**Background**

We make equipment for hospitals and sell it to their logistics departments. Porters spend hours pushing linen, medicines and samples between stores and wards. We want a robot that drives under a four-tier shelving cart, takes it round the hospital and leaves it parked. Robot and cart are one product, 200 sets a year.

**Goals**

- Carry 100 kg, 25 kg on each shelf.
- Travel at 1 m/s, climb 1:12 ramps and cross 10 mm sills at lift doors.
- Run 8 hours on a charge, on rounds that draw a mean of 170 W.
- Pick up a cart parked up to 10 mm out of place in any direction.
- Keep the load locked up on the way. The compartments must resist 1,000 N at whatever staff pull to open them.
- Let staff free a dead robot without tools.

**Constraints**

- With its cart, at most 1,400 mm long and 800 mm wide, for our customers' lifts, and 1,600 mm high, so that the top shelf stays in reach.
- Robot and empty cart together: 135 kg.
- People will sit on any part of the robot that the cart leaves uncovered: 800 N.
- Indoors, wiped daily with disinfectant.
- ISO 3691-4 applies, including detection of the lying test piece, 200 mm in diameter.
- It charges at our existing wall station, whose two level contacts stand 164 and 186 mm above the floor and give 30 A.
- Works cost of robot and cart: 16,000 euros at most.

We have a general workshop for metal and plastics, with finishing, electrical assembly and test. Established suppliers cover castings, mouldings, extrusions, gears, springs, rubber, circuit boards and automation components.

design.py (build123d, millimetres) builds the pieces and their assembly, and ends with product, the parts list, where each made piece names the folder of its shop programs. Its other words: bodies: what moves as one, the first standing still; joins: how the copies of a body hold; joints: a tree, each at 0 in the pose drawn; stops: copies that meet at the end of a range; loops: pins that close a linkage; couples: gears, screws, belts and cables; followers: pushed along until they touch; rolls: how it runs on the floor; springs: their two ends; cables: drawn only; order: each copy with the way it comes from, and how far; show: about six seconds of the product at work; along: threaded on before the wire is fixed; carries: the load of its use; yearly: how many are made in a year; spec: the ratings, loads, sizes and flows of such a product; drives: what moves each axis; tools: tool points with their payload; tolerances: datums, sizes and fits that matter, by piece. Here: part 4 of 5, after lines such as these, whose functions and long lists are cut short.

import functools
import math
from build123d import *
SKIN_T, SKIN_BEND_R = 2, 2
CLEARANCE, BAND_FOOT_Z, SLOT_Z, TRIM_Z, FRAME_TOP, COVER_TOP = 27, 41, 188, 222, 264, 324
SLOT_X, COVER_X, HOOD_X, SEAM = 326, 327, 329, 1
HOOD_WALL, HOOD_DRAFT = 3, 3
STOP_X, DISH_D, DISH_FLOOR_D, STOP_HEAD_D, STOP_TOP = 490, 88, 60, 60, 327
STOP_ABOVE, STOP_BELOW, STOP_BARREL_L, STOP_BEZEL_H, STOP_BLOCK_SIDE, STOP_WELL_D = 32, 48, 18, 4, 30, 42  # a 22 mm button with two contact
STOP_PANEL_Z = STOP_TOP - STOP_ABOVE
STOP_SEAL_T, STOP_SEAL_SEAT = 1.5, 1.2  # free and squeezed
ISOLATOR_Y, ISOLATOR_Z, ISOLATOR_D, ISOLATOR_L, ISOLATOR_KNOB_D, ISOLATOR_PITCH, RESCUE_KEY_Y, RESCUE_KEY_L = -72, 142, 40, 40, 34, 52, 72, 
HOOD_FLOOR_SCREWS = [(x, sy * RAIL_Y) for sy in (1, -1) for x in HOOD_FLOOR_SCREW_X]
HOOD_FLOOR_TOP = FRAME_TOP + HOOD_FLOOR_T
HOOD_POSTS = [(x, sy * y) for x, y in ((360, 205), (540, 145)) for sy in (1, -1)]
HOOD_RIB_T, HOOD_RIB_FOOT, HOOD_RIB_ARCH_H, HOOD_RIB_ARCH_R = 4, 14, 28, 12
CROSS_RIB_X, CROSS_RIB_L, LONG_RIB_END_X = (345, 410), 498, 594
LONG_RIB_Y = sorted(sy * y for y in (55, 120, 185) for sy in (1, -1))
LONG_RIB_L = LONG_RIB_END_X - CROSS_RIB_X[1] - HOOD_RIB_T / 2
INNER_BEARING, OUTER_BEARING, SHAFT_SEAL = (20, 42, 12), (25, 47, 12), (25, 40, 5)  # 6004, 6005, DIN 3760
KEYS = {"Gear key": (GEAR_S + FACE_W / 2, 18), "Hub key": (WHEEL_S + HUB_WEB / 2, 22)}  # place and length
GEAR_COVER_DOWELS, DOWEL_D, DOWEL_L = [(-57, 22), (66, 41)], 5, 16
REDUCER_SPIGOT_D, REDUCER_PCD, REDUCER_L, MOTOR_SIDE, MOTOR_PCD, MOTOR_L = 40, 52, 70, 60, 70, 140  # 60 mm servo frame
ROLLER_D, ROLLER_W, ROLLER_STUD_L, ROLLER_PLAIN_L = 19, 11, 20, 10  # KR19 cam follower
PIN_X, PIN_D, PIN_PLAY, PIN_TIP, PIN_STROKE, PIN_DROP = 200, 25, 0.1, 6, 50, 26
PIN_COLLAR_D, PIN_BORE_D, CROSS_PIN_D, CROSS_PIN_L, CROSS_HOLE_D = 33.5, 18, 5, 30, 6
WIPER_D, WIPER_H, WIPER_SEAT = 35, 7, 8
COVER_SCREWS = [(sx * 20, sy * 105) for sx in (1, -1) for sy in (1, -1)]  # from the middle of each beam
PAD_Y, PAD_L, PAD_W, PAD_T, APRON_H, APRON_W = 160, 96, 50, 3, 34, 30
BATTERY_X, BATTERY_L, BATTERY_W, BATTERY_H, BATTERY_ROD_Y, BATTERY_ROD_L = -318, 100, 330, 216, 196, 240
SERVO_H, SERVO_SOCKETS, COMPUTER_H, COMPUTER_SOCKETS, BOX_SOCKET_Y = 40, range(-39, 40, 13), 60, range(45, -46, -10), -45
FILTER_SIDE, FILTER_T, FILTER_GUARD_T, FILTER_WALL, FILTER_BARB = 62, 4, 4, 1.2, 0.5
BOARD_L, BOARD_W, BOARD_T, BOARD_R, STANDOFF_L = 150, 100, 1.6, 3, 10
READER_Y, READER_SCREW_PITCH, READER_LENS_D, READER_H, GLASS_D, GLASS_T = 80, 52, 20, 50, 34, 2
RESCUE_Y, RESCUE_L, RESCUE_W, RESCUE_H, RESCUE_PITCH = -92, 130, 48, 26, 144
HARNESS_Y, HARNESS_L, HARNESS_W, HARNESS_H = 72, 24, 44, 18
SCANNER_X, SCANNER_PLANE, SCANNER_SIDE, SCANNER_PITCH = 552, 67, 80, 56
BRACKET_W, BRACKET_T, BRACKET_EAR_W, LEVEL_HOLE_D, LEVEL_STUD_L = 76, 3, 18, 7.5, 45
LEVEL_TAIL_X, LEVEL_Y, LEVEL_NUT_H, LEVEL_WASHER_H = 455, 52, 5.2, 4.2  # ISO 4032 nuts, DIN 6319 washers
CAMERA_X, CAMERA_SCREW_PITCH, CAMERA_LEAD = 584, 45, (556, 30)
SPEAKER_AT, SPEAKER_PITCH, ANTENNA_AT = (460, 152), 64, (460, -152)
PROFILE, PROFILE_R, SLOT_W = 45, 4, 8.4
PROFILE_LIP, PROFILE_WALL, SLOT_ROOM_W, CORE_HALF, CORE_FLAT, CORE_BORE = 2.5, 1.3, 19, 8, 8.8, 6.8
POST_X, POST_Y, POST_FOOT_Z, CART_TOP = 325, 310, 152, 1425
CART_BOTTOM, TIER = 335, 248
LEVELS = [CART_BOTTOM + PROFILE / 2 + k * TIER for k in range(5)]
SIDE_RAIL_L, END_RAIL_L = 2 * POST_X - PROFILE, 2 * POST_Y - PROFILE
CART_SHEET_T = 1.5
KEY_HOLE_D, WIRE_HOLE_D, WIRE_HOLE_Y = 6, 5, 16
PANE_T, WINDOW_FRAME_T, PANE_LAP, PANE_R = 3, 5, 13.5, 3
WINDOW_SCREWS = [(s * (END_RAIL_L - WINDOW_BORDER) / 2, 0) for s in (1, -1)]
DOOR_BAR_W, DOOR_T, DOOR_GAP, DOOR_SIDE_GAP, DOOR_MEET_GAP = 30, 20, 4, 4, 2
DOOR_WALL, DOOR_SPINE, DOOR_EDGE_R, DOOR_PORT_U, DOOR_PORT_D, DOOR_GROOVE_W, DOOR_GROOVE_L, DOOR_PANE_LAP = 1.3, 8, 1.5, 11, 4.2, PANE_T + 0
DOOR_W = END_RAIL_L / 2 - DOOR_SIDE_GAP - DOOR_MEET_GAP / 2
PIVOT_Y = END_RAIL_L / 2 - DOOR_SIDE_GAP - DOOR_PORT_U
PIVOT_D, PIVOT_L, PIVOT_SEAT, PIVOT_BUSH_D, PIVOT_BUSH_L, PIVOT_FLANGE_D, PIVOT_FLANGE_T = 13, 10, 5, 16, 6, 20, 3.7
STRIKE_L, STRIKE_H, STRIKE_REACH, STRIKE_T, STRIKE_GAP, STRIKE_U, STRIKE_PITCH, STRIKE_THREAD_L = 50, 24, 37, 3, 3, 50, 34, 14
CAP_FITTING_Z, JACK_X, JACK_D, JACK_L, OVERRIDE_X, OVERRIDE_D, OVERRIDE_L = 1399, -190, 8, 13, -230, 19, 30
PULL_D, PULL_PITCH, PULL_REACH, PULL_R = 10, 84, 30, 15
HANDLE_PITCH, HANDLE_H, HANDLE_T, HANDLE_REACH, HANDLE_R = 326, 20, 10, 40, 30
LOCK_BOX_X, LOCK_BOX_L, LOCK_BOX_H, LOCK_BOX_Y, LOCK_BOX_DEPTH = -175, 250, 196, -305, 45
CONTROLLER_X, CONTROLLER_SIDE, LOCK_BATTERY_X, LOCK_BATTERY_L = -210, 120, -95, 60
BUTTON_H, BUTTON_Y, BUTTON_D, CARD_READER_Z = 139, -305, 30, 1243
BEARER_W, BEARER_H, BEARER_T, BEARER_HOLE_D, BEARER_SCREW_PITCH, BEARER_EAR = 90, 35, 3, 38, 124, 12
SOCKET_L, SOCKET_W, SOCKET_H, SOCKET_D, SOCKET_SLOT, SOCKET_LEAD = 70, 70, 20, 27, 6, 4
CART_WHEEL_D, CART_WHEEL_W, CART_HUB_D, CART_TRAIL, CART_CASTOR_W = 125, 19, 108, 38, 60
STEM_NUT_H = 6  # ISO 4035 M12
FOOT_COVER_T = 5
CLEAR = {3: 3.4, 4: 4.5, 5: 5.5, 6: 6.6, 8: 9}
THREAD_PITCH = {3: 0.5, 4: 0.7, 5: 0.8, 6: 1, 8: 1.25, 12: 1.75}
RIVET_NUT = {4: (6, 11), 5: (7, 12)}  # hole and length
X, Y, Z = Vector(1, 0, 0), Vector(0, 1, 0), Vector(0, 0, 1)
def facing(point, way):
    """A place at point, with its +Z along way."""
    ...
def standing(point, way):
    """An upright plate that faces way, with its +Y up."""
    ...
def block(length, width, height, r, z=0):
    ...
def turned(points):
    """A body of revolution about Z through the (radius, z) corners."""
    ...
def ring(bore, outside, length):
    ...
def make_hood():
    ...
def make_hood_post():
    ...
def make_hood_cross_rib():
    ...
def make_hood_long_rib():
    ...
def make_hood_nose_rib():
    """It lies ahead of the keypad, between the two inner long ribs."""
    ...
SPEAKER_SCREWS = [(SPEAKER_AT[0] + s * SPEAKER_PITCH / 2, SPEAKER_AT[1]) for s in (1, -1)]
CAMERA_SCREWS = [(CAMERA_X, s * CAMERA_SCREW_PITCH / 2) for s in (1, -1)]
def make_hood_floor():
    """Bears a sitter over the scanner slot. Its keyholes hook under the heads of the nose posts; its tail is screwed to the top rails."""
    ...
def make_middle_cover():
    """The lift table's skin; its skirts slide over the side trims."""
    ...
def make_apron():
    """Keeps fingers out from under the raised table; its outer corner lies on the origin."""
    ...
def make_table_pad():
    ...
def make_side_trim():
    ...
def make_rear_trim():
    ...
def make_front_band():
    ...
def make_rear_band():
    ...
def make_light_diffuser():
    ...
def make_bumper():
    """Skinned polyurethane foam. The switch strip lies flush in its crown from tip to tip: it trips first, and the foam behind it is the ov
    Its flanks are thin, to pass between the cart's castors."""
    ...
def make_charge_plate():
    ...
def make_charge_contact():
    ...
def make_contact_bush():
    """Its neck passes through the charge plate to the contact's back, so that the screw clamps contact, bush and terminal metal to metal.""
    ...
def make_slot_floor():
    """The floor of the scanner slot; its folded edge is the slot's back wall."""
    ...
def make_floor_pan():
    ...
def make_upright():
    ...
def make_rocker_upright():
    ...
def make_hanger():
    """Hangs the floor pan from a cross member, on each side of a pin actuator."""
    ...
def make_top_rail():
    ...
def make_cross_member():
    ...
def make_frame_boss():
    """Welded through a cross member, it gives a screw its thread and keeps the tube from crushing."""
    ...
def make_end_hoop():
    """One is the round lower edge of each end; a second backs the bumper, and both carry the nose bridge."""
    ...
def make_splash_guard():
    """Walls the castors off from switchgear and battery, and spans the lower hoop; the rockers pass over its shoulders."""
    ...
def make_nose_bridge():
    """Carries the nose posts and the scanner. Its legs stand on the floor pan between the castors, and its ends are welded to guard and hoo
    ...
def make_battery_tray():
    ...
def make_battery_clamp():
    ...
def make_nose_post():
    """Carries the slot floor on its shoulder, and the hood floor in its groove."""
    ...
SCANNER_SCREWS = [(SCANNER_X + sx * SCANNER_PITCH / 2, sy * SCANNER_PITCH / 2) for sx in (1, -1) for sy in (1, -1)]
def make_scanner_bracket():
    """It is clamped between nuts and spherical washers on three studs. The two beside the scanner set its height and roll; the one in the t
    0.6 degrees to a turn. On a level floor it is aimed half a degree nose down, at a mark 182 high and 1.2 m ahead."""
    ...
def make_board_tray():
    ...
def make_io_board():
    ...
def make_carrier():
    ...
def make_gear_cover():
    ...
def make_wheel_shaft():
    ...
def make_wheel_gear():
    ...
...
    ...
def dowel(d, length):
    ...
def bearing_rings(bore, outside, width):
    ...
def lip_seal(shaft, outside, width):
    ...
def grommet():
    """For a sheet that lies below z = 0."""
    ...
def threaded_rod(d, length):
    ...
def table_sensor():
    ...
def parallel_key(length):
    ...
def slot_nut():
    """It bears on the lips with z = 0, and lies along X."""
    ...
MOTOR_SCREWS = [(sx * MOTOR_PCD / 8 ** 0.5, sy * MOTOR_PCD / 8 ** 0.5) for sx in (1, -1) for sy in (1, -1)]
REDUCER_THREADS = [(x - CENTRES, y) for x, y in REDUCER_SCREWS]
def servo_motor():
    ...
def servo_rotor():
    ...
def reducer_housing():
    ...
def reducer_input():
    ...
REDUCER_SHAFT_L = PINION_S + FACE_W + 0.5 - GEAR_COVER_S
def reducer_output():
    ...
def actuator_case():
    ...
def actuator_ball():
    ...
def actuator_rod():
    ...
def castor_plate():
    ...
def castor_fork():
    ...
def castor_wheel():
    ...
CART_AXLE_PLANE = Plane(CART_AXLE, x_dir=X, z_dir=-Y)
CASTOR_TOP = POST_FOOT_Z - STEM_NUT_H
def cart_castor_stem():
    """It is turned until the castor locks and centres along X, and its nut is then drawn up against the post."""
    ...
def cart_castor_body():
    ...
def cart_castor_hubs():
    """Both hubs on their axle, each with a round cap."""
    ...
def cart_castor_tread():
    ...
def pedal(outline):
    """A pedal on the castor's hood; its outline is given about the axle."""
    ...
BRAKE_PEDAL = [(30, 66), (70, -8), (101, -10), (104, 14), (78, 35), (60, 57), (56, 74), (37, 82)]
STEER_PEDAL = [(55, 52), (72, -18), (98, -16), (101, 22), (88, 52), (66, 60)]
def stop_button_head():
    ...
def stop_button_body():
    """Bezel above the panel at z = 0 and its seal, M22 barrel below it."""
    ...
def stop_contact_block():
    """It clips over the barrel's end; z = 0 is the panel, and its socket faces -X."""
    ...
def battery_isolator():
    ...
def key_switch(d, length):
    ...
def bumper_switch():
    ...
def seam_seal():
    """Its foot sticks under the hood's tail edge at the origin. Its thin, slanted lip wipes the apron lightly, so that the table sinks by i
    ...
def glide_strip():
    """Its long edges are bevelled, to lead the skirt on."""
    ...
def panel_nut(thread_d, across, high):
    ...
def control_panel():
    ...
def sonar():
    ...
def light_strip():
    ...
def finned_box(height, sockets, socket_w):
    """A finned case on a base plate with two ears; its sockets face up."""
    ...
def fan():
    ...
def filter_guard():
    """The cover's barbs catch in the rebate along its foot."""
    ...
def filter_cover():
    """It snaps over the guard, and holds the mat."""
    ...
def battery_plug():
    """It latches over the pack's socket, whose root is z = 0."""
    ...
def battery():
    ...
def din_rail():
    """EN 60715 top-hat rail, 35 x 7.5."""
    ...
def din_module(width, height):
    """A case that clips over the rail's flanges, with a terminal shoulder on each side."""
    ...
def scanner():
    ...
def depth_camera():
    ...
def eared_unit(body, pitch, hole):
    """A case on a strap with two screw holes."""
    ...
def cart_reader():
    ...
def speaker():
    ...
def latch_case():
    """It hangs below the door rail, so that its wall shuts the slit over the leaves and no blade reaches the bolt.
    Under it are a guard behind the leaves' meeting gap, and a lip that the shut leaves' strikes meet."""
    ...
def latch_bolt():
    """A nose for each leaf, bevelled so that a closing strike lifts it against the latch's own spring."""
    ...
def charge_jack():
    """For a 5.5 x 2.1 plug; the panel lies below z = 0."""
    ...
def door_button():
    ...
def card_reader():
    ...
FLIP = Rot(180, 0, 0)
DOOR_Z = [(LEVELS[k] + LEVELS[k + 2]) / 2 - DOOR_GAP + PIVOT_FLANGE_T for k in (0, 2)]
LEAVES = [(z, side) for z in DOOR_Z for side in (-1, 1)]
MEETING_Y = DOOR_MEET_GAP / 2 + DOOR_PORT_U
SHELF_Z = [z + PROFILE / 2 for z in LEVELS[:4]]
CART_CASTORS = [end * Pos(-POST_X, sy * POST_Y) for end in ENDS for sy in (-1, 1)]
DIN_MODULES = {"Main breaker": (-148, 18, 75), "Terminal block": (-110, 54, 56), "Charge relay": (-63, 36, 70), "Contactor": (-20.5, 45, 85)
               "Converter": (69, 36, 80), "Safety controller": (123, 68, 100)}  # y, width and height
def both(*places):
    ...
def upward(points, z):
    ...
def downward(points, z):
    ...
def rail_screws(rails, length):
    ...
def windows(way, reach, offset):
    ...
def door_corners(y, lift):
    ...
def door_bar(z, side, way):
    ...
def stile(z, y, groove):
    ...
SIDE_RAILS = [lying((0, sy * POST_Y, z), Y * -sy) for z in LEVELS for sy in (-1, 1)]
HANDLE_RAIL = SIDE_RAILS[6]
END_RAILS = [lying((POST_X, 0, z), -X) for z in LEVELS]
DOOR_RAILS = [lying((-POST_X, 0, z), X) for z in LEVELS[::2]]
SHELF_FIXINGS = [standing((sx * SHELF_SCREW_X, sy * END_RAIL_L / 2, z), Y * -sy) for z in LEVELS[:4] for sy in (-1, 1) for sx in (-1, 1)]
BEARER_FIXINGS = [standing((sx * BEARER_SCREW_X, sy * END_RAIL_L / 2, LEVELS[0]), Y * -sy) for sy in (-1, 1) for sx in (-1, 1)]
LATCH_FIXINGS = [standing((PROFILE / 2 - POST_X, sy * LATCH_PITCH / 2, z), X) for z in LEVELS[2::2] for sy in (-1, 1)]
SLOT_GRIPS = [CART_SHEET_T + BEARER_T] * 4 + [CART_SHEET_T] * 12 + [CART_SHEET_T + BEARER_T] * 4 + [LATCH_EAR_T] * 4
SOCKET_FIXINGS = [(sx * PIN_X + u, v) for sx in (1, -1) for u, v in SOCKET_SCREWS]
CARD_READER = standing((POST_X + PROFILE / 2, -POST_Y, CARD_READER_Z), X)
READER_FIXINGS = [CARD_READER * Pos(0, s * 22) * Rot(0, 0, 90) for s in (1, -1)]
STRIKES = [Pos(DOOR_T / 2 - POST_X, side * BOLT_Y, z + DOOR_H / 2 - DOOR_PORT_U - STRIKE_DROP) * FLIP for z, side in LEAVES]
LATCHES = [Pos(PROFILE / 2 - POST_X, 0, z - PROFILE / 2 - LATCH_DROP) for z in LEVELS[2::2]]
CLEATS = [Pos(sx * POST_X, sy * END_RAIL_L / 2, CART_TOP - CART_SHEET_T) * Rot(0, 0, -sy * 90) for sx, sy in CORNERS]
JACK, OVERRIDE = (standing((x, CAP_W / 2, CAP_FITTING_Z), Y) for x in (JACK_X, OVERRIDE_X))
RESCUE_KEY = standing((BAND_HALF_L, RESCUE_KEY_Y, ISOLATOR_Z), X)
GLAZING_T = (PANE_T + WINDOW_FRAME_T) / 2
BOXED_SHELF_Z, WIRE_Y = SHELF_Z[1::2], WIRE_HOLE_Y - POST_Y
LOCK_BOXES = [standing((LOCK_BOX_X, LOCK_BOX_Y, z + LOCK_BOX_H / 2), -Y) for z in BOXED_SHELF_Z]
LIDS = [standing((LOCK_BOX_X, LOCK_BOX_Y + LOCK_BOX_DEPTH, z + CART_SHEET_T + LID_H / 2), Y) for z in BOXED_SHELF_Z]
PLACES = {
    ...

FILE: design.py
    "Hood cross rib": both(*[standing((x - HOOD_RIB_T / 2, 0, HOOD_FLOOR_TOP), X) for x in CROSS_RIB_X]),
    "Hood long rib": both(*[standing((LONG_RIB_END_X - LONG_RIB_L / 2, y - HOOD_RIB_T / 2, HOOD_FLOOR_TOP), Y) for y in LONG_RIB_Y]),
    "Hood nose rib": both(standing((LONG_RIB_END_X - HOOD_RIB_T, 0, HOOD_FLOOR_TOP), X)),
    "Hood screw": both(*downward(HOOD_POSTS, FRAME_TOP)),
    "Hood floor": both(Pos(0, 0, FRAME_TOP)),
    "Hood floor screw": both(*upward(HOOD_FLOOR_SCREWS, HOOD_FLOOR_TOP)),
    "Stop button body": both(Pos(STOP_X, 0, STOP_PANEL_Z)),
    "Stop button head": both(Pos(STOP_X, 0, STOP_PANEL_Z + STOP_BEZEL_H)),
    "Stop button seal": both(Pos(STOP_X, 0, STOP_PANEL_Z)),
    "Stop contact block": both(Pos(STOP_X, 0, STOP_PANEL_Z)),
    "Ring nut": both(Pos(STOP_X, 0, STOP_PANEL_Z - HOOD_WALL) * FLIP) + [RESCUE_KEY * Pos(0, 0, -SKIN_T) * FLIP],
    "Control panel": both(Pos(0, 0, COVER_TOP)),
    "Antenna": both(Pos(*ANTENNA_AT, HOOD_FLOOR_TOP)),
    "Speaker": [Pos(*SPEAKER_AT, HOOD_FLOOR_TOP)],
    "Speaker screw": downward(SPEAKER_SCREWS, FRAME_TOP),
    "Depth camera": [Pos(CAMERA_X, 0, FRAME_TOP)],
    "Camera screw": upward(CAMERA_SCREWS, HOOD_FLOOR_TOP),
    "Middle cover": [Location()],
    "Apron": both(Pos(COVER_X, 0, COVER_TOP - SKIN_T)),
    "Table pad": both(*upward([(PIN_X, sy * PAD_Y) for sy in (1, -1)], COVER_TOP)),
    "Reader glass": [Pos(0, READER_Y, COVER_TOP - SKIN_T - GLASS_T)],
    "Cover screw": both(*upward([(PIN_X + x, y) for x, y in COVER_SCREWS], COVER_TOP)),
    "Wired post": [Pos(sx * POST_X, -POST_Y, POST_FOOT_Z) for sx in (-1, 1)],
    "Post": [Pos(sx * POST_X, POST_Y, POST_FOOT_Z) for sx in (-1, 1)],
    "Side rail": [r for r in SIDE_RAILS if r is not HANDLE_RAIL],
    "Handle rail": [HANDLE_RAIL],
    "End rail": END_RAILS,
    "Door rail": DOOR_RAILS,
    "Rail screw, thread lock": rail_screws(SIDE_RAILS, SIDE_RAIL_L) + rail_screws(END_RAILS + DOOR_RAILS, END_RAIL_L),
    "Side window frame": windows(-Y, POST_Y, PANE_T - GLAZING_T) + windows(Y, POST_Y, PANE_T - GLAZING_T),
    "Side pane": windows(-Y, POST_Y, -GLAZING_T) + windows(Y, POST_Y, -GLAZING_T),
    "End window frame": windows(X, POST_X, PANE_T - GLAZING_T),
    "End pane": windows(X, POST_X, -GLAZING_T),
    "Window screw": [window * p for window in windows(X, POST_X, -GLAZING_T) for p in downward(WINDOW_SCREWS, 0)],
    "Bottom shelf": [Pos(0, 0, SHELF_Z[0])],
    "Shelf": [Pos(0, 0, z) for z in SHELF_Z[1:]],
    "Slot nut": [p * Pos(0, 0, -PROFILE_LIP) for p in SHELF_FIXINGS + BEARER_FIXINGS + LATCH_FIXINGS + READER_FIXINGS],
    "Slot screw, thread lock": [p * Pos(0, 0, grip) for p, grip in zip(SHELF_FIXINGS + BEARER_FIXINGS + LATCH_FIXINGS, SLOT_GRIPS)],
    "Cross bearer": both(Pos(PIN_X, 0, CART_BOTTOM) * FLIP),
    "Round socket": [Pos(PIN_X, 0, CART_BOTTOM + BEARER_T) * FLIP],
    "Slotted socket": [Pos(-PIN_X, 0, CART_BOTTOM + BEARER_T) * FLIP],
    "Socket stud": upward(SOCKET_FIXINGS, CART_BOTTOM),
    "Socket nut": upward(SOCKET_FIXINGS, CART_BOTTOM + BEARER_T + SOCKET_H),
    "Docking marker": [Pos(0, READER_Y, SHELF_Z[0] - CART_SHEET_T) * FLIP],
    "Cap": [Pos(0, 0, CART_TOP)],
    "Cap cleat": CLEATS,
    "Cap screw": [cleat * CLEAT_SCREW for cleat in CLEATS],
    "Push handle": [standing((0, -POST_Y - PROFILE / 2, LEVELS[3]), -Y)],
    "Handle screw": [facing((s * HANDLE_PITCH / 2, CORE_HALF - POST_Y, LEVELS[3]), Y) for s in (1, -1)],
    "Door stile": [stile(z, side * PIVOT_Y, -side) for z, side in LEAVES] + [stile(z, -MEETING_Y, -1) for z in DOOR_Z],
    "Pull stile": [stile(z, MEETING_Y, 1) for z in DOOR_Z],
    "Door bar": [door_bar(z, side, -1) for z, side in LEAVES],
    "Door head": [door_bar(z, side, 1) for z, side in LEAVES],
    "Door pane": [standing((-POST_X + PANE_T / 2, side * (DOOR_W + DOOR_MEET_GAP) / 2, z - DOOR_GROOVE_L + DOOR_PANE_LAP), -X) for z, side in LEAVES],
    "Door screw, thread lock": door_corners(MEETING_Y, 0) + door_corners(PIVOT_Y, PIVOT_SEAT),
    "Pivot": door_corners(PIVOT_Y, 0),
    "Pivot bush": [facing((-POST_X, side * PIVOT_Y, LEVELS[k + step] + way * PROFILE / 2), Z * way) for k in (0, 2) for step, way in ((0, 1), (2, -1)) for side in (-1, 1)],
    "Strike": STRIKES,
    "Strike screw": [p * facing((STRIKE_T, s * STRIKE_PITCH / 2, -STRIKE_DROP), X) for p in STRIKES for s in (1, -1)],
    "Door pull": [Plane((-POST_X - DOOR_T / 2, MEETING_Y, z), x_dir=Z, z_dir=-X).location for z in DOOR_Z],
    "Pull screw": [facing((-POST_X + DOOR_T / 2, MEETING_Y, z + s * PULL_PITCH / 2), X) for z in DOOR_Z for s in (1, -1)],
    "Latch case": LATCHES,
    "Latch bolt": LATCHES,
    "Lock box": LOCK_BOXES,
    **{name: [standing((x, LOCK_BOX_Y + CART_SHEET_T, z + LOCK_BOX_H / 2), Y) for z in BOXED_SHELF_Z] for name, x in (("Lock controller", CONTROLLER_X), ("Lock battery", LOCK_BATTERY_X))},
    "Cable sleeve": [facing((x - PROFILE / 2, WIRE_Y, BOXED_SHELF_Z[k] + BUTTON_H), X) for x, k in ((-POST_X, 0), (-POST_X, 1), (POST_X, 1))],
    "Lock box lid": LIDS,
    "Grommet": [at for box, lid in zip(LOCK_BOXES, LIDS) for at in (box * BOX_WIRE_AT, *[lid * Pos(*wire) for wire in LID_WIRES])],
    "Charge jack": [JACK],
    "Jack nut": [JACK * Pos(0, 0, -CART_SHEET_T) * FLIP],
    "Override lock": [OVERRIDE],
    "Override nut": [OVERRIDE * Pos(0, 0, -CART_SHEET_T) * FLIP],
    "Lid nut": [p for z in BOXED_SHELF_Z for p in upward(LOCK_BOX_SCREWS, z + 2 * CART_SHEET_T)],
    "Lock box screw": [p for z in BOXED_SHELF_Z for p in downward(LOCK_BOX_SCREWS, z - CART_SHEET_T)],
    "Door button": [facing((-POST_X - PROFILE / 2, BUTTON_Y, z + BUTTON_H), -X) for z in BOXED_SHELF_Z],
    "Card reader": [CARD_READER],
    "Card reader screw": [p * Pos(0, 0, 6) for p in READER_FIXINGS],
    "Cart castor stem": CART_CASTORS,
    "Stem nut": [c * Pos(0, 0, CASTOR_TOP) for c in CART_CASTORS],
    "Foot cover": [Pos(sx * POST_X, sy * POST_Y, POST_FOOT_Z - FOOT_COVER_T) * Rot(0, 0, -sy * 90) for sy in (-1, 1) for sx in (-1, 1)],
    "Cart castor body": CART_CASTORS,
    "Cart castor hubs": [c * CART_AXLE_PLANE.location for c in CART_CASTORS],
    "Cart castor tread": [c * CART_AXLE_PLANE.offset(s).location for c in CART_CASTORS for s in (CART_CASTOR_W / 2 - CART_WHEEL_W, -CART_CASTOR_W / 2)],
    "Brake pedal": CART_CASTORS[:2],
    "Steer lock pedal": CART_CASTORS[2:],
}


def placed(name, piece):
    return [place * piece for place in PLACES[name]]


if __name__ == "__main__":
    assembly = Compound(children=[
        *placed("Floor pan", make_floor_pan()),  # Floor pan
        *placed("Upright", make_upright()),  # Upright
        *placed("Rocker upright", make_rocker_upright()),  # Rocker upright
        *placed("Stub axle", make_stub_axle()),  # Stub axle
        *placed("Hanger", make_hanger()),  # Hanger
        *placed("Top rail", make_top_rail()),  # Top rail
        *placed("Cross member", make_cross_member()),  # Cross member
        *placed("Frame boss", make_frame_boss()),  # Frame boss
        *placed("End hoop", make_end_hoop()),  # End hoop
        *placed("Splash guard", make_splash_guard()),  # Splash guard
        *placed("Nose bridge", make_nose_bridge()),  # Nose bridge
        *placed("Battery tray", make_battery_tray()),  # Battery tray
        *placed("Pan nut M4", clinch_nut(4)),  # Pan nut M4
        *placed("Pan nut M5", clinch_nut(5)),  # Pan nut M5
        *placed("Pan nut M6", clinch_nut(6)),  # Pan nut M6
        *placed("Levelling stud", clinch_stud(6, LEVEL_STUD_L)),  # Levelling stud
        *placed("Rivet nut M4", rivet_nut(4)),  # Rivet nut M4
        *placed("Rivet nut M5", rivet_nut(5)),  # Rivet nut M5
        *placed("Rocker arm", make_rocker_arm()),  # Rocker arm
        *placed("Rocker hub", make_rocker_hub()),  # Rocker hub
        *placed("Castor pad", make_castor_pad()),  # Castor pad
        *placed("Rocker bush", rocker_bush()),  # Rocker bush
        *placed("Rocker washer", ring(9, 28, 3)),  # Rocker washer
        *placed("Rocker screw, thread lock", button_screw(8, 20)),  # Rocker screw, thread lock
        *placed("Castor plate", castor_plate()),  # Castor plate
        *placed("Castor fork", castor_fork()),  # Castor fork
        *placed("Castor wheel", castor_wheel()),  # Castor wheel
        *placed("Castor screw, thread lock", button_screw(6, 12)),  # Castor screw, thread lock
        *placed("Carrier", make_carrier()),  # Carrier
        *placed("Gear cover", make_gear_cover()),  # Gear cover
        *placed("Gear cover screw", cap_screw(5, 25)),  # Gear cover screw
        *placed("Dowel", dowel(DOWEL_D, DOWEL_L)),  # Dowel
        *placed("Cam follower, thread lock", cam_follower()),  # Cam follower, thread lock
        *placed("Wheel shaft", make_wheel_shaft()),  # Wheel shaft
        *placed("Gear key", parallel_key(KEYS["Gear key"][1])),  # Gear key
        *placed("Hub key", parallel_key(KEYS["Hub key"][1])),  # Hub key
        *placed("Wheel gear", make_wheel_gear()),  # Wheel gear
        *placed("Gear spacer", make_gear_spacer()),  # Gear spacer
        *placed("Inner bearing inner ring", bearing_rings(*INNER_BEARING)[0]),  # Inner bearing inner ring
        *placed("Inner bearing outer ring", bearing_rings(*INNER_BEARING)[1]),  # Inner bearing outer ring
        *placed("Outer bearing inner ring", bearing_rings(*OUTER_BEARING)[0]),  # Outer bearing inner ring
        *placed("Outer bearing outer ring", bearing_rings(*OUTER_BEARING)[1]),  # Outer bearing outer ring
        *placed("Shaft seal", lip_seal(*SHAFT_SEAL)),  # Shaft seal
        *placed("Wheel well", make_wheel_well()),  # Wheel well
        *placed("Well nut", clinch_nut(4)),  # Well nut
        *placed("Well screw, thread lock", button_screw(4, 8)),  # Well screw, thread lock
        *placed("Wheel hub", make_wheel_hub()),  # Wheel hub
        *placed("Tyre", make_tyre()),  # Tyre
        *placed("Hub washer", ring(9, 28, 3)),  # Hub washer
        *placed("Hub screw, thread lock", button_screw(8, 20)),  # Hub screw, thread lock
        *placed("Reducer housing", reducer_housing()),  # Reducer housing
        *placed("Reducer input", reducer_input()),  # Reducer input
        *placed("Reducer output", reducer_output()),  # Reducer output
        *placed("Reducer screw", cap_screw(5, 16)),  # Reducer screw
        *placed("Pinion", make_pinion()),  # Pinion
        *placed("Pinion washer", ring(5.5, 18, 2)),  # Pinion washer
        *placed("Pinion screw, thread lock", button_screw(5, 12)),  # Pinion screw, thread lock
        *placed("Drive motor", servo_motor()),  # Drive motor
        *placed("Motor rotor", servo_rotor()),  # Motor rotor
        *placed("Motor screw", cap_screw(4, 16)),  # Motor screw
        *placed("Guide bush", make_guide_bush()),  # Guide bush
        *placed("Guide rod", make_guide_rod()),  # Guide rod
        *placed("Buffer", make_buffer()),  # Buffer
        *placed("Suspension spring", make_suspension_spring()),  # Suspension spring
        *placed("Spring bridge", make_spring_bridge()),  # Spring bridge
        *placed("Rod screw, thread lock", button_screw(8, 20)),  # Rod screw, thread lock
        *placed("Frame screw", cap_screw(6, 25)),  # Frame screw
        *placed("Pin actuator", actuator_case()),  # Pin actuator
        *placed("Actuator rod", actuator_rod()),  # Actuator rod
        *placed("Actuator ball", actuator_ball()),  # Actuator ball
        *placed("Actuator clevis", make_actuator_clevis()),  # Actuator clevis
        *placed("Clevis bolt", cap_screw(8, 45)),  # Clevis bolt
        *placed("Clevis nut", lock_nut(8)),  # Clevis nut
        *placed("Actuator screw", button_screw(5, 10)),  # Actuator screw
        *placed("Cross pin", dowel(CROSS_PIN_D, CROSS_PIN_L)),  # Cross pin
        *placed("Coupling pin", make_coupling_pin()),  # Coupling pin
        *placed("Pin housing", make_pin_housing()),  # Pin housing
        *placed("Column bush", make_column_bush()),  # Column bush
        *placed("Lift column", make_lift_column()),  # Lift column
        *placed("Circlip", circlip()),  # Circlip
        *placed("Lift beam", make_lift_beam()),  # Lift beam
        *placed("Beam screw, thread lock", flat_screw(6, 20)),  # Beam screw, thread lock
        *placed("Wiper", lip_seal(PIN_D - PIN_PLAY, WIPER_D, WIPER_H)),  # Wiper
        *placed("Table sensor", table_sensor()),  # Table sensor
        *placed("Servo drive", finned_box(SERVO_H, SERVO_SOCKETS, 10)),  # Servo drive
        *placed("Computer", finned_box(COMPUTER_H, COMPUTER_SOCKETS, 7)),  # Computer
        *placed("Equipment screw", button_screw(4, 8)),  # Equipment screw
        *placed("Filter guard", filter_guard()),  # Filter guard
        *placed("Fan filter", block(FILTER_SIDE, FILTER_SIDE, FILTER_T, 4)),  # Fan filter
        *placed("Filter cover", filter_cover()),  # Filter cover
        *placed("Fan", fan()),  # Fan
        *placed("Fan screw", flat_screw(4, 40)),  # Fan screw
        *placed("Fan nut", lock_nut(4)),  # Fan nut
        *placed("DIN rail", din_rail()),  # DIN rail
        *placed("Main breaker", din_module(*DIN_MODULES["Main breaker"][1:])),  # Main breaker
        *placed("Terminal block", din_module(*DIN_MODULES["Terminal block"][1:])),  # Terminal block
        *placed("Charge relay", din_module(*DIN_MODULES["Charge relay"][1:])),  # Charge relay
        *placed("Contactor", din_module(*DIN_MODULES["Contactor"][1:])),  # Contactor
        *placed("Converter", din_module(*DIN_MODULES["Converter"][1:])),  # Converter
        *placed("Safety controller", din_module(*DIN_MODULES["Safety controller"][1:])),  # Safety controller
        *placed("Battery", battery()),  # Battery
        *placed("Battery plug", battery_plug()),  # Battery plug
        *placed("Battery rod, thread lock", threaded_rod(6, BATTERY_ROD_L)),  # Battery rod, thread lock
        *placed("Battery clamp", make_battery_clamp()),  # Battery clamp
        *placed("Battery nut", lock_nut(6)),  # Battery nut
        *placed("Board tray", make_board_tray()),  # Board tray
        *placed("Tray screw", button_screw(4, 12)),  # Tray screw
        *placed("Reader screw", button_screw(4, 8)),  # Reader screw
        *placed("Tray nut", clinch_nut(4)),  # Tray nut
        *placed("Standoff", ring(3, 4.2, STANDOFF_L)),  # Standoff
        *placed("IO board", make_io_board()),  # IO board
        *placed("Board screw", button_screw(3, 10)),  # Board screw
        *placed("Cart reader", cart_reader()),  # Cart reader
        *placed("Rescue unit", eared_unit(block(RESCUE_L, RESCUE_W, RESCUE_H, 4), RESCUE_PITCH, CLEAR[4])),  # Rescue unit
        *placed("Rescue unit screw", button_screw(4, 8)),  # Rescue unit screw
        *placed("Harness socket", block(HARNESS_L, HARNESS_W, HARNESS_H, 3)),  # Harness socket
        *placed("Scanner bracket", make_scanner_bracket()),  # Scanner bracket
        *placed("Safety scanner", scanner()),  # Safety scanner
        *placed("Scanner screw", button_screw(5, 12)),  # Scanner screw
        *placed("Levelling nut", panel_nut(6, 10, LEVEL_NUT_H)),  # Levelling nut
        *placed("Spherical washer", spherical_washer()),  # Spherical washer
        *placed("Bracket nut", lock_nut(6)),  # Bracket nut
        *placed("Nose post", make_nose_post()),  # Nose post
        *placed("Nose post screw", button_screw(6, 16)),  # Nose post screw
        *placed("Slot floor", make_slot_floor()),  # Slot floor
        *placed("Slot floor screw", button_screw(4, 12)),  # Slot floor screw
        *placed("Front band", make_front_band()),  # Front band
        *placed("Rear band", make_rear_band()),  # Rear band
        *placed("Rear trim", make_rear_trim()),  # Rear trim
        *placed("Light strip", light_strip()),  # Light strip
        *placed("Light diffuser", make_light_diffuser()),  # Light diffuser
        *placed("Ultrasonic sensor", sonar()),  # Ultrasonic sensor
        *placed("Bumper switch", bumper_switch()),  # Bumper switch

        *placed("Bumper", make_bumper()),  # Bumper
        *placed("Battery isolator", battery_isolator()),  # Battery isolator
        *placed("Isolator screw", button_screw(4, 8)),  # Isolator screw
        *placed("Rescue key switch", key_switch(22, RESCUE_KEY_L)),  # Rescue key switch
        *placed("Charge plate", make_charge_plate()),  # Charge plate
        *placed("Charge contact", make_charge_contact()),  # Charge contact
        *placed("Contact screw, thread lock", flat_screw(4, 16)),  # Contact screw, thread lock
        *placed("Contact bush", make_contact_bush()),  # Contact bush
        *placed("Ring terminal", ring_terminal()),  # Ring terminal
        *placed("Terminal nut", lock_nut(4)),  # Terminal nut
        *placed("Charge plate screw", flat_screw(4, 12)),  # Charge plate screw
        *placed("Band nut", clinch_nut(4)),  # Band nut
        *placed("Side trim", make_side_trim()),  # Side trim
        *placed("Side screw", flat_screw(4, 16)),  # Side screw
        *placed("Glide strip", glide_strip()),  # Glide strip
        *placed("Hood", make_hood()),  # Hood
        *placed("Seam seal", seam_seal()),  # Seam seal
        *placed("Hood post", make_hood_post()),  # Hood post
        *placed("Hood cross rib", make_hood_cross_rib()),  # Hood cross rib
        *placed("Hood long rib", make_hood_long_rib()),  # Hood long rib
        *placed("Hood nose rib", make_hood_nose_rib()),  # Hood nose rib
        *placed("Hood screw", tapping_screw(4.2, 19)),  # Hood screw
        *placed("Hood floor", make_hood_floor()),  # Hood floor
        *placed("Hood floor screw", button_screw(5, 20)),  # Hood floor screw
        *placed("Stop button body", stop_button_body()),  # Stop button body
        *placed("Stop button seal", ring(22, 29, STOP_SEAL_T)),  # Stop button seal
        *placed("Ring nut", panel_nut(22, 27, 5)),  # Ring nut
        *placed("Stop button head", stop_button_head()),  # Stop button head
        *placed("Stop contact block", stop_contact_block()),  # Stop contact block
        *placed("Control panel", control_panel()),  # Control panel
        *placed("Antenna", block(80, 25, 8, 4)),  # Antenna
        *placed("Speaker", speaker()),  # Speaker
        *placed("Speaker screw", button_screw(4, 12)),  # Speaker screw
        *placed("Depth camera", depth_camera()),  # Depth camera
        *placed("Camera screw", button_screw(3, 10)),  # Camera screw
        *placed("Middle cover", make_middle_cover()),  # Middle cover
        *placed("Apron", make_apron()),  # Apron
        *placed("Table pad", make_table_pad()),  # Table pad
        *placed("Reader glass", turned([(0, 0), (GLASS_D / 2, 0), (GLASS_D / 2, GLASS_T), (0, GLASS_T)])),  # Reader glass
        *placed("Cover screw", button_screw(4, 12)),  # Cover screw
        *placed("Wired post", make_wired_post()),  # Wired post
        *placed("Post", make_post()),  # Post
        *placed("Side rail", make_side_rail()),  # Side rail
        *placed("Handle rail", make_handle_rail()),  # Handle rail
        *placed("End rail", make_end_rail()),  # End rail
        *placed("Door rail", make_door_rail()),  # Door rail
        *placed("Rail screw, thread lock", button_screw(8, 20)),  # Rail screw, thread lock
        *placed("Side window frame", make_side_window_frame()),  # Side window frame
        *placed("Side pane", make_side_pane()),  # Side pane
        *placed("End window frame", make_end_window_frame()),  # End window frame
        *placed("End pane", make_end_pane()),  # End pane
        *placed("Window screw", button_screw(4, 8)),  # Window screw
        *placed("Bottom shelf", make_bottom_shelf()),  # Bottom shelf
        *placed("Shelf", make_shelf()),  # Shelf
        *placed("Slot nut", slot_nut()),  # Slot nut
        *placed("Slot screw, thread lock", button_screw(6, 12)),  # Slot screw, thread lock
        *placed("Cross bearer", make_cross_bearer()),  # Cross bearer
        *placed("Round socket", make_round_socket()),  # Round socket
        *placed("Slotted socket", make_slotted_socket()),  # Slotted socket
        *placed("Socket stud", clinch_stud(5, 30)),  # Socket stud
        *placed("Socket nut", lock_nut(5)),  # Socket nut
        *placed("Docking marker", block(30, 30, 1, 2)),  # Docking marker
        *placed("Cap", make_cap()),  # Cap
        *placed("Cap cleat", make_cap_cleat()),  # Cap cleat
        *placed("Cap screw", button_screw(6, 35)),  # Cap screw
        *placed("Push handle", make_push_handle()),  # Push handle
        *placed("Handle screw", cap_screw(5, 40)),  # Handle screw
        *placed("Door stile", make_door_stile()),  # Door stile
        *placed("Pull stile", make_pull_stile()),  # Pull stile
        *placed("Door bar", make_door_bar()),  # Door bar
        *placed("Door head", make_door_head()),  # Door head
        *placed("Door pane", make_door_pane()),  # Door pane
        *placed("Door screw, thread lock", button_screw(5, 45)),  # Door screw, thread lock
        *placed("Pivot", make_pivot()),  # Pivot
        *placed("Pivot bush", make_pivot_bush()),  # Pivot bush
        *placed("Strike", make_strike()),  # Strike
        *placed("Strike screw", button_screw(4, 12)),  # Strike screw
        *placed("Door pull", make_door_pull()),  # Door pull
        *placed("Pull screw", button_screw(5, 30)),  # Pull screw
        *placed("Latch case", latch_case()),  # Latch case
        *placed("Latch bolt", latch_bolt()),  # Latch bolt
        *placed("Lock box", make_lock_box()),  # Lock box
        *placed("Lock controller", block(CONTROLLER_SIDE, CONTROLLER_SIDE, 18, 5)),  # Lock controller
        *placed("Lock battery", block(LOCK_BATTERY_L, 100, 20, 5)),  # Lock battery
        *placed("Cable sleeve", ring(3, WIRE_HOLE_D, PROFILE)),  # Cable sleeve
        *placed("Lock box lid", make_lock_box_lid()),  # Lock box lid
        *placed("Charge jack", charge_jack()),  # Charge jack
        *placed("Jack nut", panel_nut(JACK_D, 13, 4)),  # Jack nut
        *placed("Override lock", key_switch(OVERRIDE_D, OVERRIDE_L)),  # Override lock
        *placed("Override nut", panel_nut(OVERRIDE_D, 22, 4)),  # Override nut
        *placed("Lid nut", clinch_nut(4)),  # Lid nut
        *placed("Lock box screw", button_screw(4, 8)),  # Lock box screw
        *placed("Grommet", grommet()),  # Grommet
        *placed("Door button", door_button()),  # Door button
        *placed("Card reader", card_reader()),  # Card reader
        *placed("Card reader screw", button_screw(6, 16)),  # Card reader screw
        *placed("Cart castor stem", cart_castor_stem()),  # Cart castor stem
        *placed("Stem nut", panel_nut(12, 18, STEM_NUT_H)),  # Stem nut
        *placed("Foot cover", make_foot_cover()),  # Foot cover
        *placed("Cart castor body", cart_castor_body()),  # Cart castor body
        *placed("Cart castor hubs", cart_castor_hubs()),  # Cart castor hubs
        *placed("Cart castor tread", cart_castor_tread()),  # Cart castor tread
        *placed("Brake pedal", pedal(BRAKE_PEDAL)),  # Brake pedal
        *placed("Steer lock pedal", pedal(STEER_PEDAL)),  # Steer lock pedal
    ])


# ================================================================ Product
STEEL, ROCKER_STEEL, SHAFT_STEEL, TURNING_STEEL = "mild steel S235", "structural steel S355", "alloy steel 42CrMo4", "free-cutting steel 11SMnPb30"
SHEET, BLOCK, EXTRUSION, ACETAL = "aluminium 5052-H32", "aluminium 6061-T6", "aluminium 6063-T6", "acetal (POM)"
WHITE, BAND_PAINT, TRIM_PAINT, FRAME_PAINT = "#f1eee8 paint", "#857d7b paint", "#6f6764 paint", "#77706e paint"
ANODISED, SHELF_PAINT, CAP_PAINT, CASTOR_WHITE = "aluminium", "#8b8884 paint", "#9d9996 paint", "#ebe7df plastic"
MOTOR = "brushless servo motor 24 V 400 W 1.27 N m 3000 rpm, 60 mm frame, with brake 1.3 N m and encoder"
REDUCER = "planetary reducer 10:1, 60 mm frame"
ACTUATOR = "linear actuator 24 V 40 W, 3000 N, 3 mm/s, 50 mm stroke, self-locking, with end switches, position potentiometer and spherical rear eye"
CASTOR = "swivel castor 75 mm, 100 kg, plate 80x70"
CART_CASTOR = "twin-wheel medical castor 125 mm, 100 kg, M12 stem, with direction lock, centring spring and pedal"
STOP_BUTTON = "emergency stop button 22 mm, 60 mm head"
LATCH = "cabinet latch with gear motor 12 V 4 W, twin sprung bolt, holds 1500 N, with door sensors and cable release"


def made(name, material, finish, **more):
    return {name: {"folder": name.lower().replace(" ", "_"), "material": material, "finish": finish, **more}}


def bought(what, finish=None, grams=None, **more):
    return {"bought": what, **({"finish": finish, "grams": grams} if finish else {}), **more}


def threaded(male, d, pitch, start, end):
    return [{"male": male, "d": d, "pitch": pitch, "from": [0, 0, start], "to": [0, 0, end]}]


def female(size, points, z, depth):
    return [{"male": False, "d": size, "pitch": THREAD_PITCH[size], "from": [x, y, z], "to": [x, y, z + depth]} for x, y in points]


PIECES = {
    **made("Floor pan", STEEL, FRAME_PAINT),
    **made("Upright", STEEL, FRAME_PAINT),
    **made("Rocker upright", STEEL, FRAME_PAINT),
    **made("Stub axle", ROCKER_STEEL, FRAME_PAINT),
    **made("Hanger", STEEL, FRAME_PAINT),
    **made("Top rail", STEEL, FRAME_PAINT),
    **made("Cross member", STEEL, FRAME_PAINT),
    **made("Frame boss", STEEL, FRAME_PAINT),
    **made("End hoop", STEEL, FRAME_PAINT),
    **made("Splash guard", STEEL, FRAME_PAINT),
    **made("Nose bridge", STEEL, FRAME_PAINT),
    **made("Battery tray", STEEL, FRAME_PAINT),
    "Pan nut M4": bought("CLINCH M4"),
    "Pan nut M5": bought("CLINCH M5"),
    "Pan nut M6": bought("CLINCH M6"),
    "Levelling stud": bought("STUD M6x45"),
    "Rivet nut M4": bought("blind rivet nut M4, small head, 6x11", "zinc steel", 1.2, threads=female(4, [(0, 0)], -RIVET_NUT_NECK, RIVET_NUT_NECK - RIVET_NUT[4][1])),
    "Rivet nut M5": bought("blind rivet nut M5, small head, 7x12", "zinc steel", 1.7, threads=female(5, [(0, 0)], -RIVET_NUT_NECK, RIVET_NUT_NECK - RIVET_NUT[5][1])),
    **made("Rocker arm", ROCKER_STEEL, FRAME_PAINT),
    **made("Rocker hub", ROCKER_STEEL, FRAME_PAINT),
    **made("Castor pad", ROCKER_STEEL, FRAME_PAINT),
    "Rocker bush": bought("flanged plain bush ISO 3547 20x23x16.5, bronze with PTFE lining", "bronze", 16, material="phosphor bronze"),
    "Rocker washer": bought("washer ISO 7094 M8", "zinc steel", 13),
    "Rocker screw, thread lock": bought("ISO7380 M8x20"),
    "Castor plate": bought(CASTOR, "zinc steel", 170),
    "Castor fork": bought(CASTOR, "zinc steel", 300),
    "Castor wheel": bought(CASTOR, "dark grey rubber", 190),
    "Castor screw, thread lock": bought("ISO7380 M6x12"),
    **made("Carrier", BLOCK, "aluminium"),
    **made("Gear cover", BLOCK, "aluminium"),
    "Gear cover screw": bought("ISO4762 M5x25"),
    "Dowel": bought("ISO2338 5x16"),
    "Cam follower, thread lock": bought("sealed cam follower KR19, M8 stud", "steel", 29, threads=threaded(True, 8, 1.25, -ROLLER_PLAIN_L, -ROLLER_STUD_L)),
    **made("Wheel shaft", SHAFT_STEEL, "steel"),
    "Gear key": bought("parallel key DIN 6885 A 6x6x18", "steel", 5),
    "Hub key": bought("parallel key DIN 6885 A 6x6x22", "steel", 6),
    **made("Wheel gear", SHAFT_STEEL, "steel"),
    **made("Gear spacer", TURNING_STEEL, "steel"),
    "Inner bearing inner ring": bought("BEARING 6004"),
    "Inner bearing outer ring": bought("BEARING 6004"),
    "Outer bearing inner ring": bought("BEARING 6005"),
    "Outer bearing outer ring": bought("BEARING 6005"),
    "Shaft seal": bought("radial shaft seal DIN 3760 25x40x5 NBR", "black rubber", 7, material="rubber NBR"),
    **made("Wheel well", SHEET, "aluminium"),
    "Well nut": bought("CLINCH M4"),
    "Well screw, thread lock": bought("ISO7380 M4x8"),
    **made("Wheel hub", BLOCK, "aluminium"),
    **made("Tyre", "TPU", "#55524e rubber"),
    "Hub washer": bought("washer ISO 7094 M8", "zinc steel", 13),
    "Hub screw, thread lock": bought("ISO7380 M8x20"),
    "Reducer housing": bought(REDUCER, "blackened steel", 620, threads=female(5, REDUCER_THREADS, 0, -10) + female(4, MOTOR_SCREWS, -REDUCER_L, 10)),
    "Reducer input": bought(REDUCER, "steel", 110),
    "Reducer output": bought(REDUCER, "steel", 190, threads=female(5, [(0, 0)], REDUCER_SHAFT_L, -13)),
    "Reducer screw": bought("ISO4762 M5x16"),
    **made("Pinion", SHAFT_STEEL, "steel"),
    "Pinion washer": bought("washer ISO 7094 M5", "zinc steel", 4),
    "Pinion screw, thread lock": bought("ISO7380 M5x12"),
    "Drive motor": bought(MOTOR, "black paint", 1400),
    "Motor rotor": bought(MOTOR, "steel", 400),
    "Motor screw": bought("ISO4762 M4x16"),
    **made("Guide bush", ACETAL, "white plastic"),
    **made("Guide rod", "steel C45", "chrome"),
    **made("Buffer", "rubber NBR", "black rubber"),
    **made("Suspension spring", "spring steel", "blackened steel"),
    **made("Spring bridge", BLOCK, "aluminium"),
    "Rod screw, thread lock": bought("ISO7380 M8x20"),
    "Frame screw": bought("ISO4762 M6x25"),
    "Pin actuator": bought(ACTUATOR, "grey paint", 1150),
    "Actuator rod": bought(ACTUATOR, "stainless steel", 170),
    "Actuator ball": bought(ACTUATOR, "steel", 16),
    **made("Actuator clevis", STEEL, "zinc steel"),
    "Clevis bolt": bought("ISO4762 M8x45"),
    "Clevis nut": bought("ISO7040 M8"),
    "Actuator screw": bought("ISO7380 M5x10"),
    "Cross pin": bought("ISO2338 5x30"),
    **made("Coupling pin", SHAFT_STEEL, "chrome"),
    **made("Pin housing", BLOCK, "aluminium"),
    **made("Column bush", "phosphor bronze", "bronze"),
    **made("Lift column", "steel C45", "chrome"),
    "Circlip": bought("circlip DIN 471 45x1.75", "blackened steel", 7.5, material="spring steel"),
    **made("Lift beam", BLOCK, "aluminium"),
    "Beam screw, thread lock": bought("ISO10642 M6x20"),
    "Wiper": bought("rod wiper 25x35x7 NBR", "black rubber", 5, material="rubber NBR"),
    "Table sensor": bought("inductive sensor M8 PNP 24 V", "stainless steel", 15, threads=threaded(True, 8, 1, 0, 30)),
    "Servo drive": bought("servo drive 24 V 20 A, 60 A peak, CAN, with STO, logic supply, inrush limiter, brake output and release input", "black paint", 600),
    "Computer": bought("fanless computer 12 V 25 W with CAN, Wi-Fi and inertial unit", "#3a4652 paint", 1100),
    "Equipment screw": bought("ISO7380 M4x8"),
    "Filter guard": bought("guard of a 60 mm fan filter set", "black plastic", 7, material="PA6"),
    "Fan filter": bought("washable mat of a 60 mm fan filter set", "black rubber", 1, material="foam"),
    "Filter cover": bought("snap-on cover of a 60 mm fan filter set", "black plastic", 5, material="PA6"),
    "Fan": bought("fan 60x25 24 V 2 W with finger guard", "black plastic", 60),
    "Fan screw": bought("ISO10642 M4x40"),
    "Fan nut": bought("ISO10511 M4"),
    "DIN rail": bought("DIN rail EN 60715 35x7.5", "zinc steel", 130),
    "Main breaker": bought("circuit breaker 63 A DC, DIN rail clip", "white plastic", 125),
    "Terminal block": bought("fused distribution terminal block 80 A, DIN rail clip", "grey plastic", 150),
    "Charge relay": bought("charge relay 24 V 40 A with dock detection and enable input, DIN rail clip", "white plastic", 160),
    "Contactor": bought("safety contactor 24 V 80 A DC, DIN rail clip", "dark grey plastic", 380),
    "Converter": bought("DC converter 24 V to 12 V 60 W, DIN rail clip", "#2c4f8a plastic", 220),
    "Safety controller": bought("two-channel safety controller 24 V 5 W with speed monitoring, DIN rail clip", "yellow plastic", 380),
    "Battery": bought("LiFePO4 battery pack 25.6 V 60 Ah with BMS protection, CAN gauge, thermistor and 100 A fuse", "#27415f plastic", 14000),
    "Battery plug": bought("battery plug 120 A with signal contacts, latching clip", "red plastic", 60),
    "Battery rod, thread lock": bought("ROD M6x240"),
    **made("Battery clamp", STEEL, "zinc steel"),
    "Battery nut": bought("ISO7040 M6"),
    **made("Board tray", SHEET, "aluminium"),
    "Tray screw": bought("ISO7380 M4x12"),
    "Reader screw": bought("ISO7380 M4x8"),
    "Tray nut": bought("CLINCH M4"),
    "Standoff": bought("STANDOFF M3x10"),
    **made("IO board", "FR4", "green plastic"),
    "Board screw": bought("ISO7380 M3x10"),
    "Cart reader": bought("upward code reader camera 5 V 2 W USB", "black plastic", 90),
    "Rescue unit": bought("brake release and lowering unit 24 V with relays and its own 1.1 Ah LiFePO4 pack, BMS protection, thermistor and fuse", "grey plastic", 400),
    "Rescue unit screw": bought("ISO7380 M4x8"),
    "Harness socket": bought("junction block with four keyed sockets, self-adhesive", "yellow plastic", 25),
    **made("Scanner bracket", STEEL, "zinc steel"),
    "Safety scanner": bought("safety laser scanner 270 degrees 24 V 6 W", "#222222 plastic", 800, threads=female(5, [(x - SCANNER_X, y) for x, y in SCANNER_SCREWS], 0, 10)),
    "Scanner screw": bought("ISO7380 M5x12"),
    "Levelling nut": bought("ISO4032 M6"),
    "Spherical washer": bought("spherical washer with conical seat DIN 6319 C and D, M6", "blackened steel", 2.5),
    "Bracket nut": bought("ISO7040 M6"),
    **made("Nose post", BLOCK, "black anodised aluminium"),
    "Nose post screw": bought("ISO7380 M6x16"),
    **made("Slot floor", SHEET, BAND_PAINT),
    "Slot floor screw": bought("ISO7380 M4x12"),
    **made("Front band", SHEET, BAND_PAINT),
    **made("Rear band", SHEET, BAND_PAINT),
    **made("Rear trim", SHEET, TRIM_PAINT),
    "Light strip": bought("flexible blue LED strip 24 V 3 W, self-adhesive", "#3060ff plastic", 20),
    **made("Light diffuser", "acrylic", "#8fc0ff plastic"),
    "Ultrasonic sensor": bought("ultrasonic ranger 5 V with RS485 loop-through", "black plastic", 18),
    "Bumper switch": bought("flexible safety switch strip 24 V, 14x3, self-adhesive", "black rubber", 45, material="rubber EPDM"),
    **made("Bumper", "foam", "black rubber"),
    "Battery isolator": bought("battery isolator switch 100 A DC, panel mounting", "red plastic", 110, threads=female(4, [(s * ISOLATOR_PITCH / 2, 0) for s in (1, -1)], 0, -6)),
    "Isolator screw": bought("ISO7380 M4x8"),
    "Rescue key switch": bought("key switch 22 mm, 24 V, three positions: run, release brakes, lower pins", "nickel", 50, threads=threaded(True, 22, 1, -1, -16)),
    **made("Charge plate", ACETAL, "white plastic"),
    **made("Charge contact", "copper", "nickel"),
    "Contact screw, thread lock": bought("ISO10642 M4x16"),
    **made("Contact bush", "brass C360", "nickel"),
    "Ring terminal": bought("insulated right-angle crimp ring terminal M4, 6 mm2", "nickel", 2.5),
    "Terminal nut": bought("ISO10511 M4"),
    "Charge plate screw": bought("ISO10642 M4x12"),
    "Band nut": bought("CLINCH M4"),
    **made("Side trim", SHEET, TRIM_PAINT),
    "Side screw": bought("ISO10642 M4x16"),
    "Glide strip": bought("nylon glide strip 12x2.5, self-adhesive", "white plastic", 8, material="PA6"),
    **made("Hood", "ABS", WHITE),
    "Seam seal": bought("EPDM wiper strip, self-adhesive", "black rubber", 17, material="rubber EPDM"),
    **made("Hood post", "ABS", "white plastic"),
    **made("Hood cross rib", "ABS", "white plastic"),
    **made("Hood long rib", "ABS", "white plastic"),
    **made("Hood nose rib", "ABS", "white plastic"),
    "Hood screw": bought("TAPPING 4.2x19"),
    **made("Hood floor", BLOCK, TRIM_PAINT),
    "Hood floor screw": bought("ISO7380 M5x20"),
    "Stop button body": bought(STOP_BUTTON, "#8c1016 plastic", 15, threads=threaded(True, 22, 1, -1, -STOP_BARREL_L)),
    "Stop button seal": bought("panel sealing washer 22x29x1.5 NBR", "black rubber", 0.5, material="rubber NBR"),
    "Ring nut": bought("panel nut M22x1", "nickel", 9, threads=threaded(False, 22, 1, 0, 5)),
    "Stop button head": bought(STOP_BUTTON, "#a3141c plastic", 25),
    "Stop contact block": bought("sealed contact block for a 22 mm stop button, two NC contacts, with clip and socket", "yellow plastic", 35),
    "Control panel": bought("keypad module 5 V RS485 with start button, two lamps and a reset button on its own contact", "dark grey plastic", 35),
    "Antenna": bought("Wi-Fi antenna, self-adhesive", "black plastic", 15),
    "Speaker": bought("loudspeaker 8 ohm 3 W", "black plastic", 70, threads=female(4, [(s * SPEAKER_PITCH / 2, 0) for s in (1, -1)], 0, 6)),
    "Speaker screw": bought("ISO7380 M4x12"),
    "Depth camera": bought("depth camera 5 V 3 W USB", "dark grey paint", 75, threads=female(3, [(0, s * CAMERA_SCREW_PITCH / 2) for s in (1, -1)], 0, -6)),
    "Camera screw": bought("ISO7380 M3x10"),
    **made("Middle cover", SHEET, WHITE),
    **made("Apron", SHEET, WHITE),
    **made("Table pad", "rubber NBR", "black rubber"),
    "Reader glass": bought("glass disc 34x2", "clear", 4.5, material="glass"),
    "Cover screw": bought("ISO7380 M4x12"),
    **made("Wired post", EXTRUSION, ANODISED),
    **made("Post", EXTRUSION, ANODISED),
    **made("Side rail", EXTRUSION, ANODISED),
    **made("Handle rail", EXTRUSION, ANODISED),
    **made("End rail", EXTRUSION, ANODISED),
    **made("Door rail", EXTRUSION, ANODISED),
    "Rail screw, thread lock": bought("ISO7380 M8x20"),
    **made("Side window frame", "ABS", "#87827f plastic"),
    **made("Side pane", "PC", "clear"),
    **made("End window frame", "ABS", "#87827f plastic"),
    **made("End pane", "PC", "clear"),
    "Window screw": bought("ISO7380 M4x8"),
    **made("Bottom shelf", SHEET, SHELF_PAINT),
    **made("Shelf", SHEET, SHELF_PAINT),
    "Slot nut": bought("T-slot nut M6 for slot 8", "zinc steel", 11, threads=female(6, [(0, 0)], 1.3, -6.8)),
    "Slot screw, thread lock": bought("ISO7380 M6x12"),
    **made("Cross bearer", SHEET, "aluminium"),
    **made("Round socket", ACETAL, "black plastic"),
    **made("Slotted socket", ACETAL, "black plastic"),
    "Socket stud": bought("STUD M5x30"),
    "Socket nut": bought("ISO7040 M5"),
    "Docking marker": bought("retro-reflective code marker, self-adhesive", "white plastic", 1),
    **made("Cap", SHEET, CAP_PAINT),
    **made("Cap cleat", SHEET, CAP_PAINT),
    "Cap screw": bought("ISO7380 M6x35"),
    **made("Push handle", EXTRUSION, "aluminium"),
    "Handle screw": bought("ISO4762 M5x40"),
    **made("Door stile", EXTRUSION, ANODISED),
    **made("Pull stile", EXTRUSION, ANODISED),
    **made("Door bar", EXTRUSION, ANODISED),
    **made("Door head", EXTRUSION, ANODISED),
    **made("Door pane", "PC", "clear"),
    "Door screw, thread lock": bought("ISO7380 M5x45"),
    **made("Pivot", "stainless steel 303", "stainless steel"),
    **made("Pivot bush", ACETAL, "grey plastic"),
    **made("Strike", STEEL, "zinc steel"),
    "Strike screw": bought("ISO7380 M4x12"),
    **made("Door pull", "stainless steel 304", "white paint"),
    "Pull screw": bought("ISO7380 M5x30"),
    "Latch case": bought(LATCH, "grey paint", 330),
    "Latch bolt": bought(LATCH, "stainless steel", 70),
    **made("Lock box", SHEET, "#7b7673 paint"),
    "Lock controller": bought("radio-linked lock controller with battery charger 12 V, 1 W awake and 0.02 W asleep, self-adhesive", "black plastic", 150),
    "Lock battery": bought("LiFePO4 battery pack 12.8 V 1.5 Ah with BMS protection, thermistor and fuse, self-adhesive", "#27415f plastic", 200),
    "Cable sleeve": bought("nylon cable bush 5x3x45", "black plastic", 0.6, material="PA6"),
    **made("Lock box lid", SHEET, "#7b7673 paint"),
    "Charge jack": bought("JACK 5.5x2.1"),
    "Jack nut": bought("ISO4035 M8x1"),
    "Override lock": bought("key cylinder 19 mm with pull for two release cables", "nickel", 55, threads=threaded(True, OVERRIDE_D, 1, -0.5, -16)),
    "Override nut": bought("panel nut M19x1", "nickel", 5, threads=threaded(False, OVERRIDE_D, 1, 0, 4)),
    "Lid nut": bought("CLINCH M4"),
    "Lock box screw": bought("ISO7380 M4x8"),
    "Grommet": bought("rubber grommet for an 8 mm hole", "black rubber", 0.3, material="rubber EPDM"),
    "Door button": bought("lit touch button 12 V, self-adhesive", "white plastic", 8),
    "Card reader": bought("card reader 12 V, 1 W awake and 0.01 W asleep", "black plastic", 45),
    "Card reader screw": bought("ISO7380 M6x16"),
    "Cart castor stem": bought(CART_CASTOR, "stainless steel", 100, threads=threaded(True, 12, 1.75, CASTOR_TOP, POST_FOOT_Z + STEM_L)),
    "Stem nut": bought("ISO4035 M12"),
    **made("Foot cover", "ABS", CASTOR_WHITE),
    "Cart castor body": bought(CART_CASTOR, CASTOR_WHITE, 290),
    "Cart castor hubs": bought(CART_CASTOR, "#e2ddd2 plastic", 340),
    "Cart castor tread": bought(CART_CASTOR, "#4b4847 rubber", 65),
    "Brake pedal": bought(CART_CASTOR, "#8e1c28 plastic", 40),
    "Steer lock pedal": bought(CART_CASTOR, "#16754a plastic", 40),
}


def every(*names):
    return [f"{name}-{k + 1}" for name in names for k in range(len(PLACES[name]))]


def share(k, of, *names):
    """The copies that belong to the k-th of several like groups."""
    return [copy for name in names for n in [len(PLACES[name]) // of] for copy in every(name)[k * n:(k + 1) * n]]


def half(k, *names):
    return share(k, 2, *names)


def pick(name, *numbers):
    return [f"{name}-{n}" for n in numbers]


def put(copies, way=None, travel=60):
    return {"put": copies, **({"from": list(way), "travel": travel} if way else {})}


def group(name, steps, way, travel):
    """Built aside, then put in as one."""
    return [{"group": name, "steps": steps}, put([f"@{name}"], way, travel)]


def joined(many, one, how):
    return [[copy, one, how] for copy in many]


def origin(name, k):
    return list(PLACES[name][k].position)


SIDES, NOSES = ("right", "left"), ("front", "rear")
ROBOT_CORNERS = ("front right", "front left", "rear right", "rear left")
CART_CORNERS = ("rear right", "rear left", "front left", "front right")
DOORS = ("lower right door", "lower left door", "upper right door", "upper left door")
BOLTS = ("lower bolt", "upper bolt")
PEDALS = every("Brake pedal", "Steer lock pedal")
MEETING_STILES = ["Door stile-5", "Pull stile-1", "Door stile-6", "Pull stile-2"]
SIDE_RAIL_COPIES = every("Side rail")[:6] + ["Handle rail-1"] + every("Side rail")[6:]
SHELVES = every("Bottom shelf", "Shelf")


def leaf(k):
    pull = half(k // 2, "Door pull", "Pull screw") if k % 2 else []
    return [f"Door stile-{k + 1}", MEETING_STILES[k], *share(k, 4, "Door bar", "Door head", "Door pane", "Pivot", "Strike", "Strike screw"),
            *pick("Door screw, thread lock", 2 * k + 1, 2 * k + 2, 2 * k + 9, 2 * k + 10), *pull]


BODIES = {"chassis": ["Floor pan-1"]}
for k in range(2):
    BODIES[f"{SIDES[k]} carrier"] = half(k, "Carrier", "Gear cover", "Gear cover screw", "Dowel", "Inner bearing outer ring", "Outer bearing outer ring", "Shaft seal",
                                         "Reducer housing", "Reducer screw", "Drive motor", "Motor screw", "Guide bush", "Cam follower, thread lock")
    BODIES[f"{SIDES[k]} wheel"] = half(k, "Wheel shaft", *KEYS, "Wheel gear", "Gear spacer", "Inner bearing inner ring", "Outer bearing inner ring", "Wheel hub", "Tyre",
                                       "Hub washer", "Hub screw, thread lock")
    BODIES[f"{SIDES[k]} pinion"] = half(k, "Pinion", "Reducer output", "Pinion washer", "Pinion screw, thread lock")
    BODIES[f"{SIDES[k]} rotor"] = half(k, "Motor rotor", "Reducer input")
    BODIES[f"{NOSES[k]} pin"] = half(k, "Actuator rod", "Cross pin", "Coupling pin")
    BODIES[BOLTS[k]] = half(k, "Latch bolt")
BODIES["table"] = every("Lift column", "Circlip", "Wiper", "Lift beam", "Beam screw, thread lock", "Middle cover", "Apron", "Table pad", "Reader glass", "Cover screw")
BODIES["cart"] = every(
    "Wired post", "Post", "Side rail", "Handle rail", "End rail", "Door rail", "Rail screw, thread lock", "Side window frame", "Side pane", "End window frame", "End pane", "Bottom shelf", "Shelf",
    "Slot nut", "Slot screw, thread lock", "Cross bearer", "Round socket", "Slotted socket", "Socket stud", "Socket nut", "Docking marker", "Cap", "Cap cleat", "Cap screw", "Push handle", "Handle screw", "Pivot bush",
    "Latch case", "Lock box", "Lock controller", "Lock battery", "Cable sleeve", "Lock box lid", "Grommet", "Charge jack", "Jack nut", "Lid nut", "Lock box screw",
    "Door button", "Card reader", "Card reader screw", "Override lock", "Override nut", "Cart castor stem", "Stem nut", "Foot cover", "Window screw")
for k in range(4):
    BODIES[f"{ROBOT_CORNERS[k]} rocker"] = share(k, 4, "Rocker arm", "Rocker hub", "Castor pad", "Rocker bush", "Castor plate", "Castor screw, thread lock")
    BODIES[f"{ROBOT_CORNERS[k]} fork"] = share(k, 4, "Castor fork")
    BODIES[f"{ROBOT_CORNERS[k]} castor wheel"] = share(k, 4, "Castor wheel")
    BODIES[f"cart {CART_CORNERS[k]} fork"] = share(k, 4, "Cart castor body") + [PEDALS[k]]
    BODIES[f"cart {CART_CORNERS[k]} wheel"] = share(k, 4, "Cart castor hubs", "Cart castor tread")
    BODIES[DOORS[k]] = leaf(k)

# Chassis and rockers are MIG welded, on fixtures that set the stub axles and the rods' holes. Rear trim, lights, sonars, bumpers, aprons, pads and foot covers are bonded with foam tape or polyurethane; the hoods' posts and ribs are solvent cemented.
JOINS = joined(every("Upright", "Rocker upright", "Hanger", "Splash guard", "Nose bridge", "Battery tray") + pick("End hoop", 1, 3), "Floor pan-1", "weld")
JOINS += joined(pick("Upright", 1, 3, 6, 8), "Top rail-1", "weld") + joined(pick("Upright", 2, 4, 5, 7), "Top rail-2", "weld")
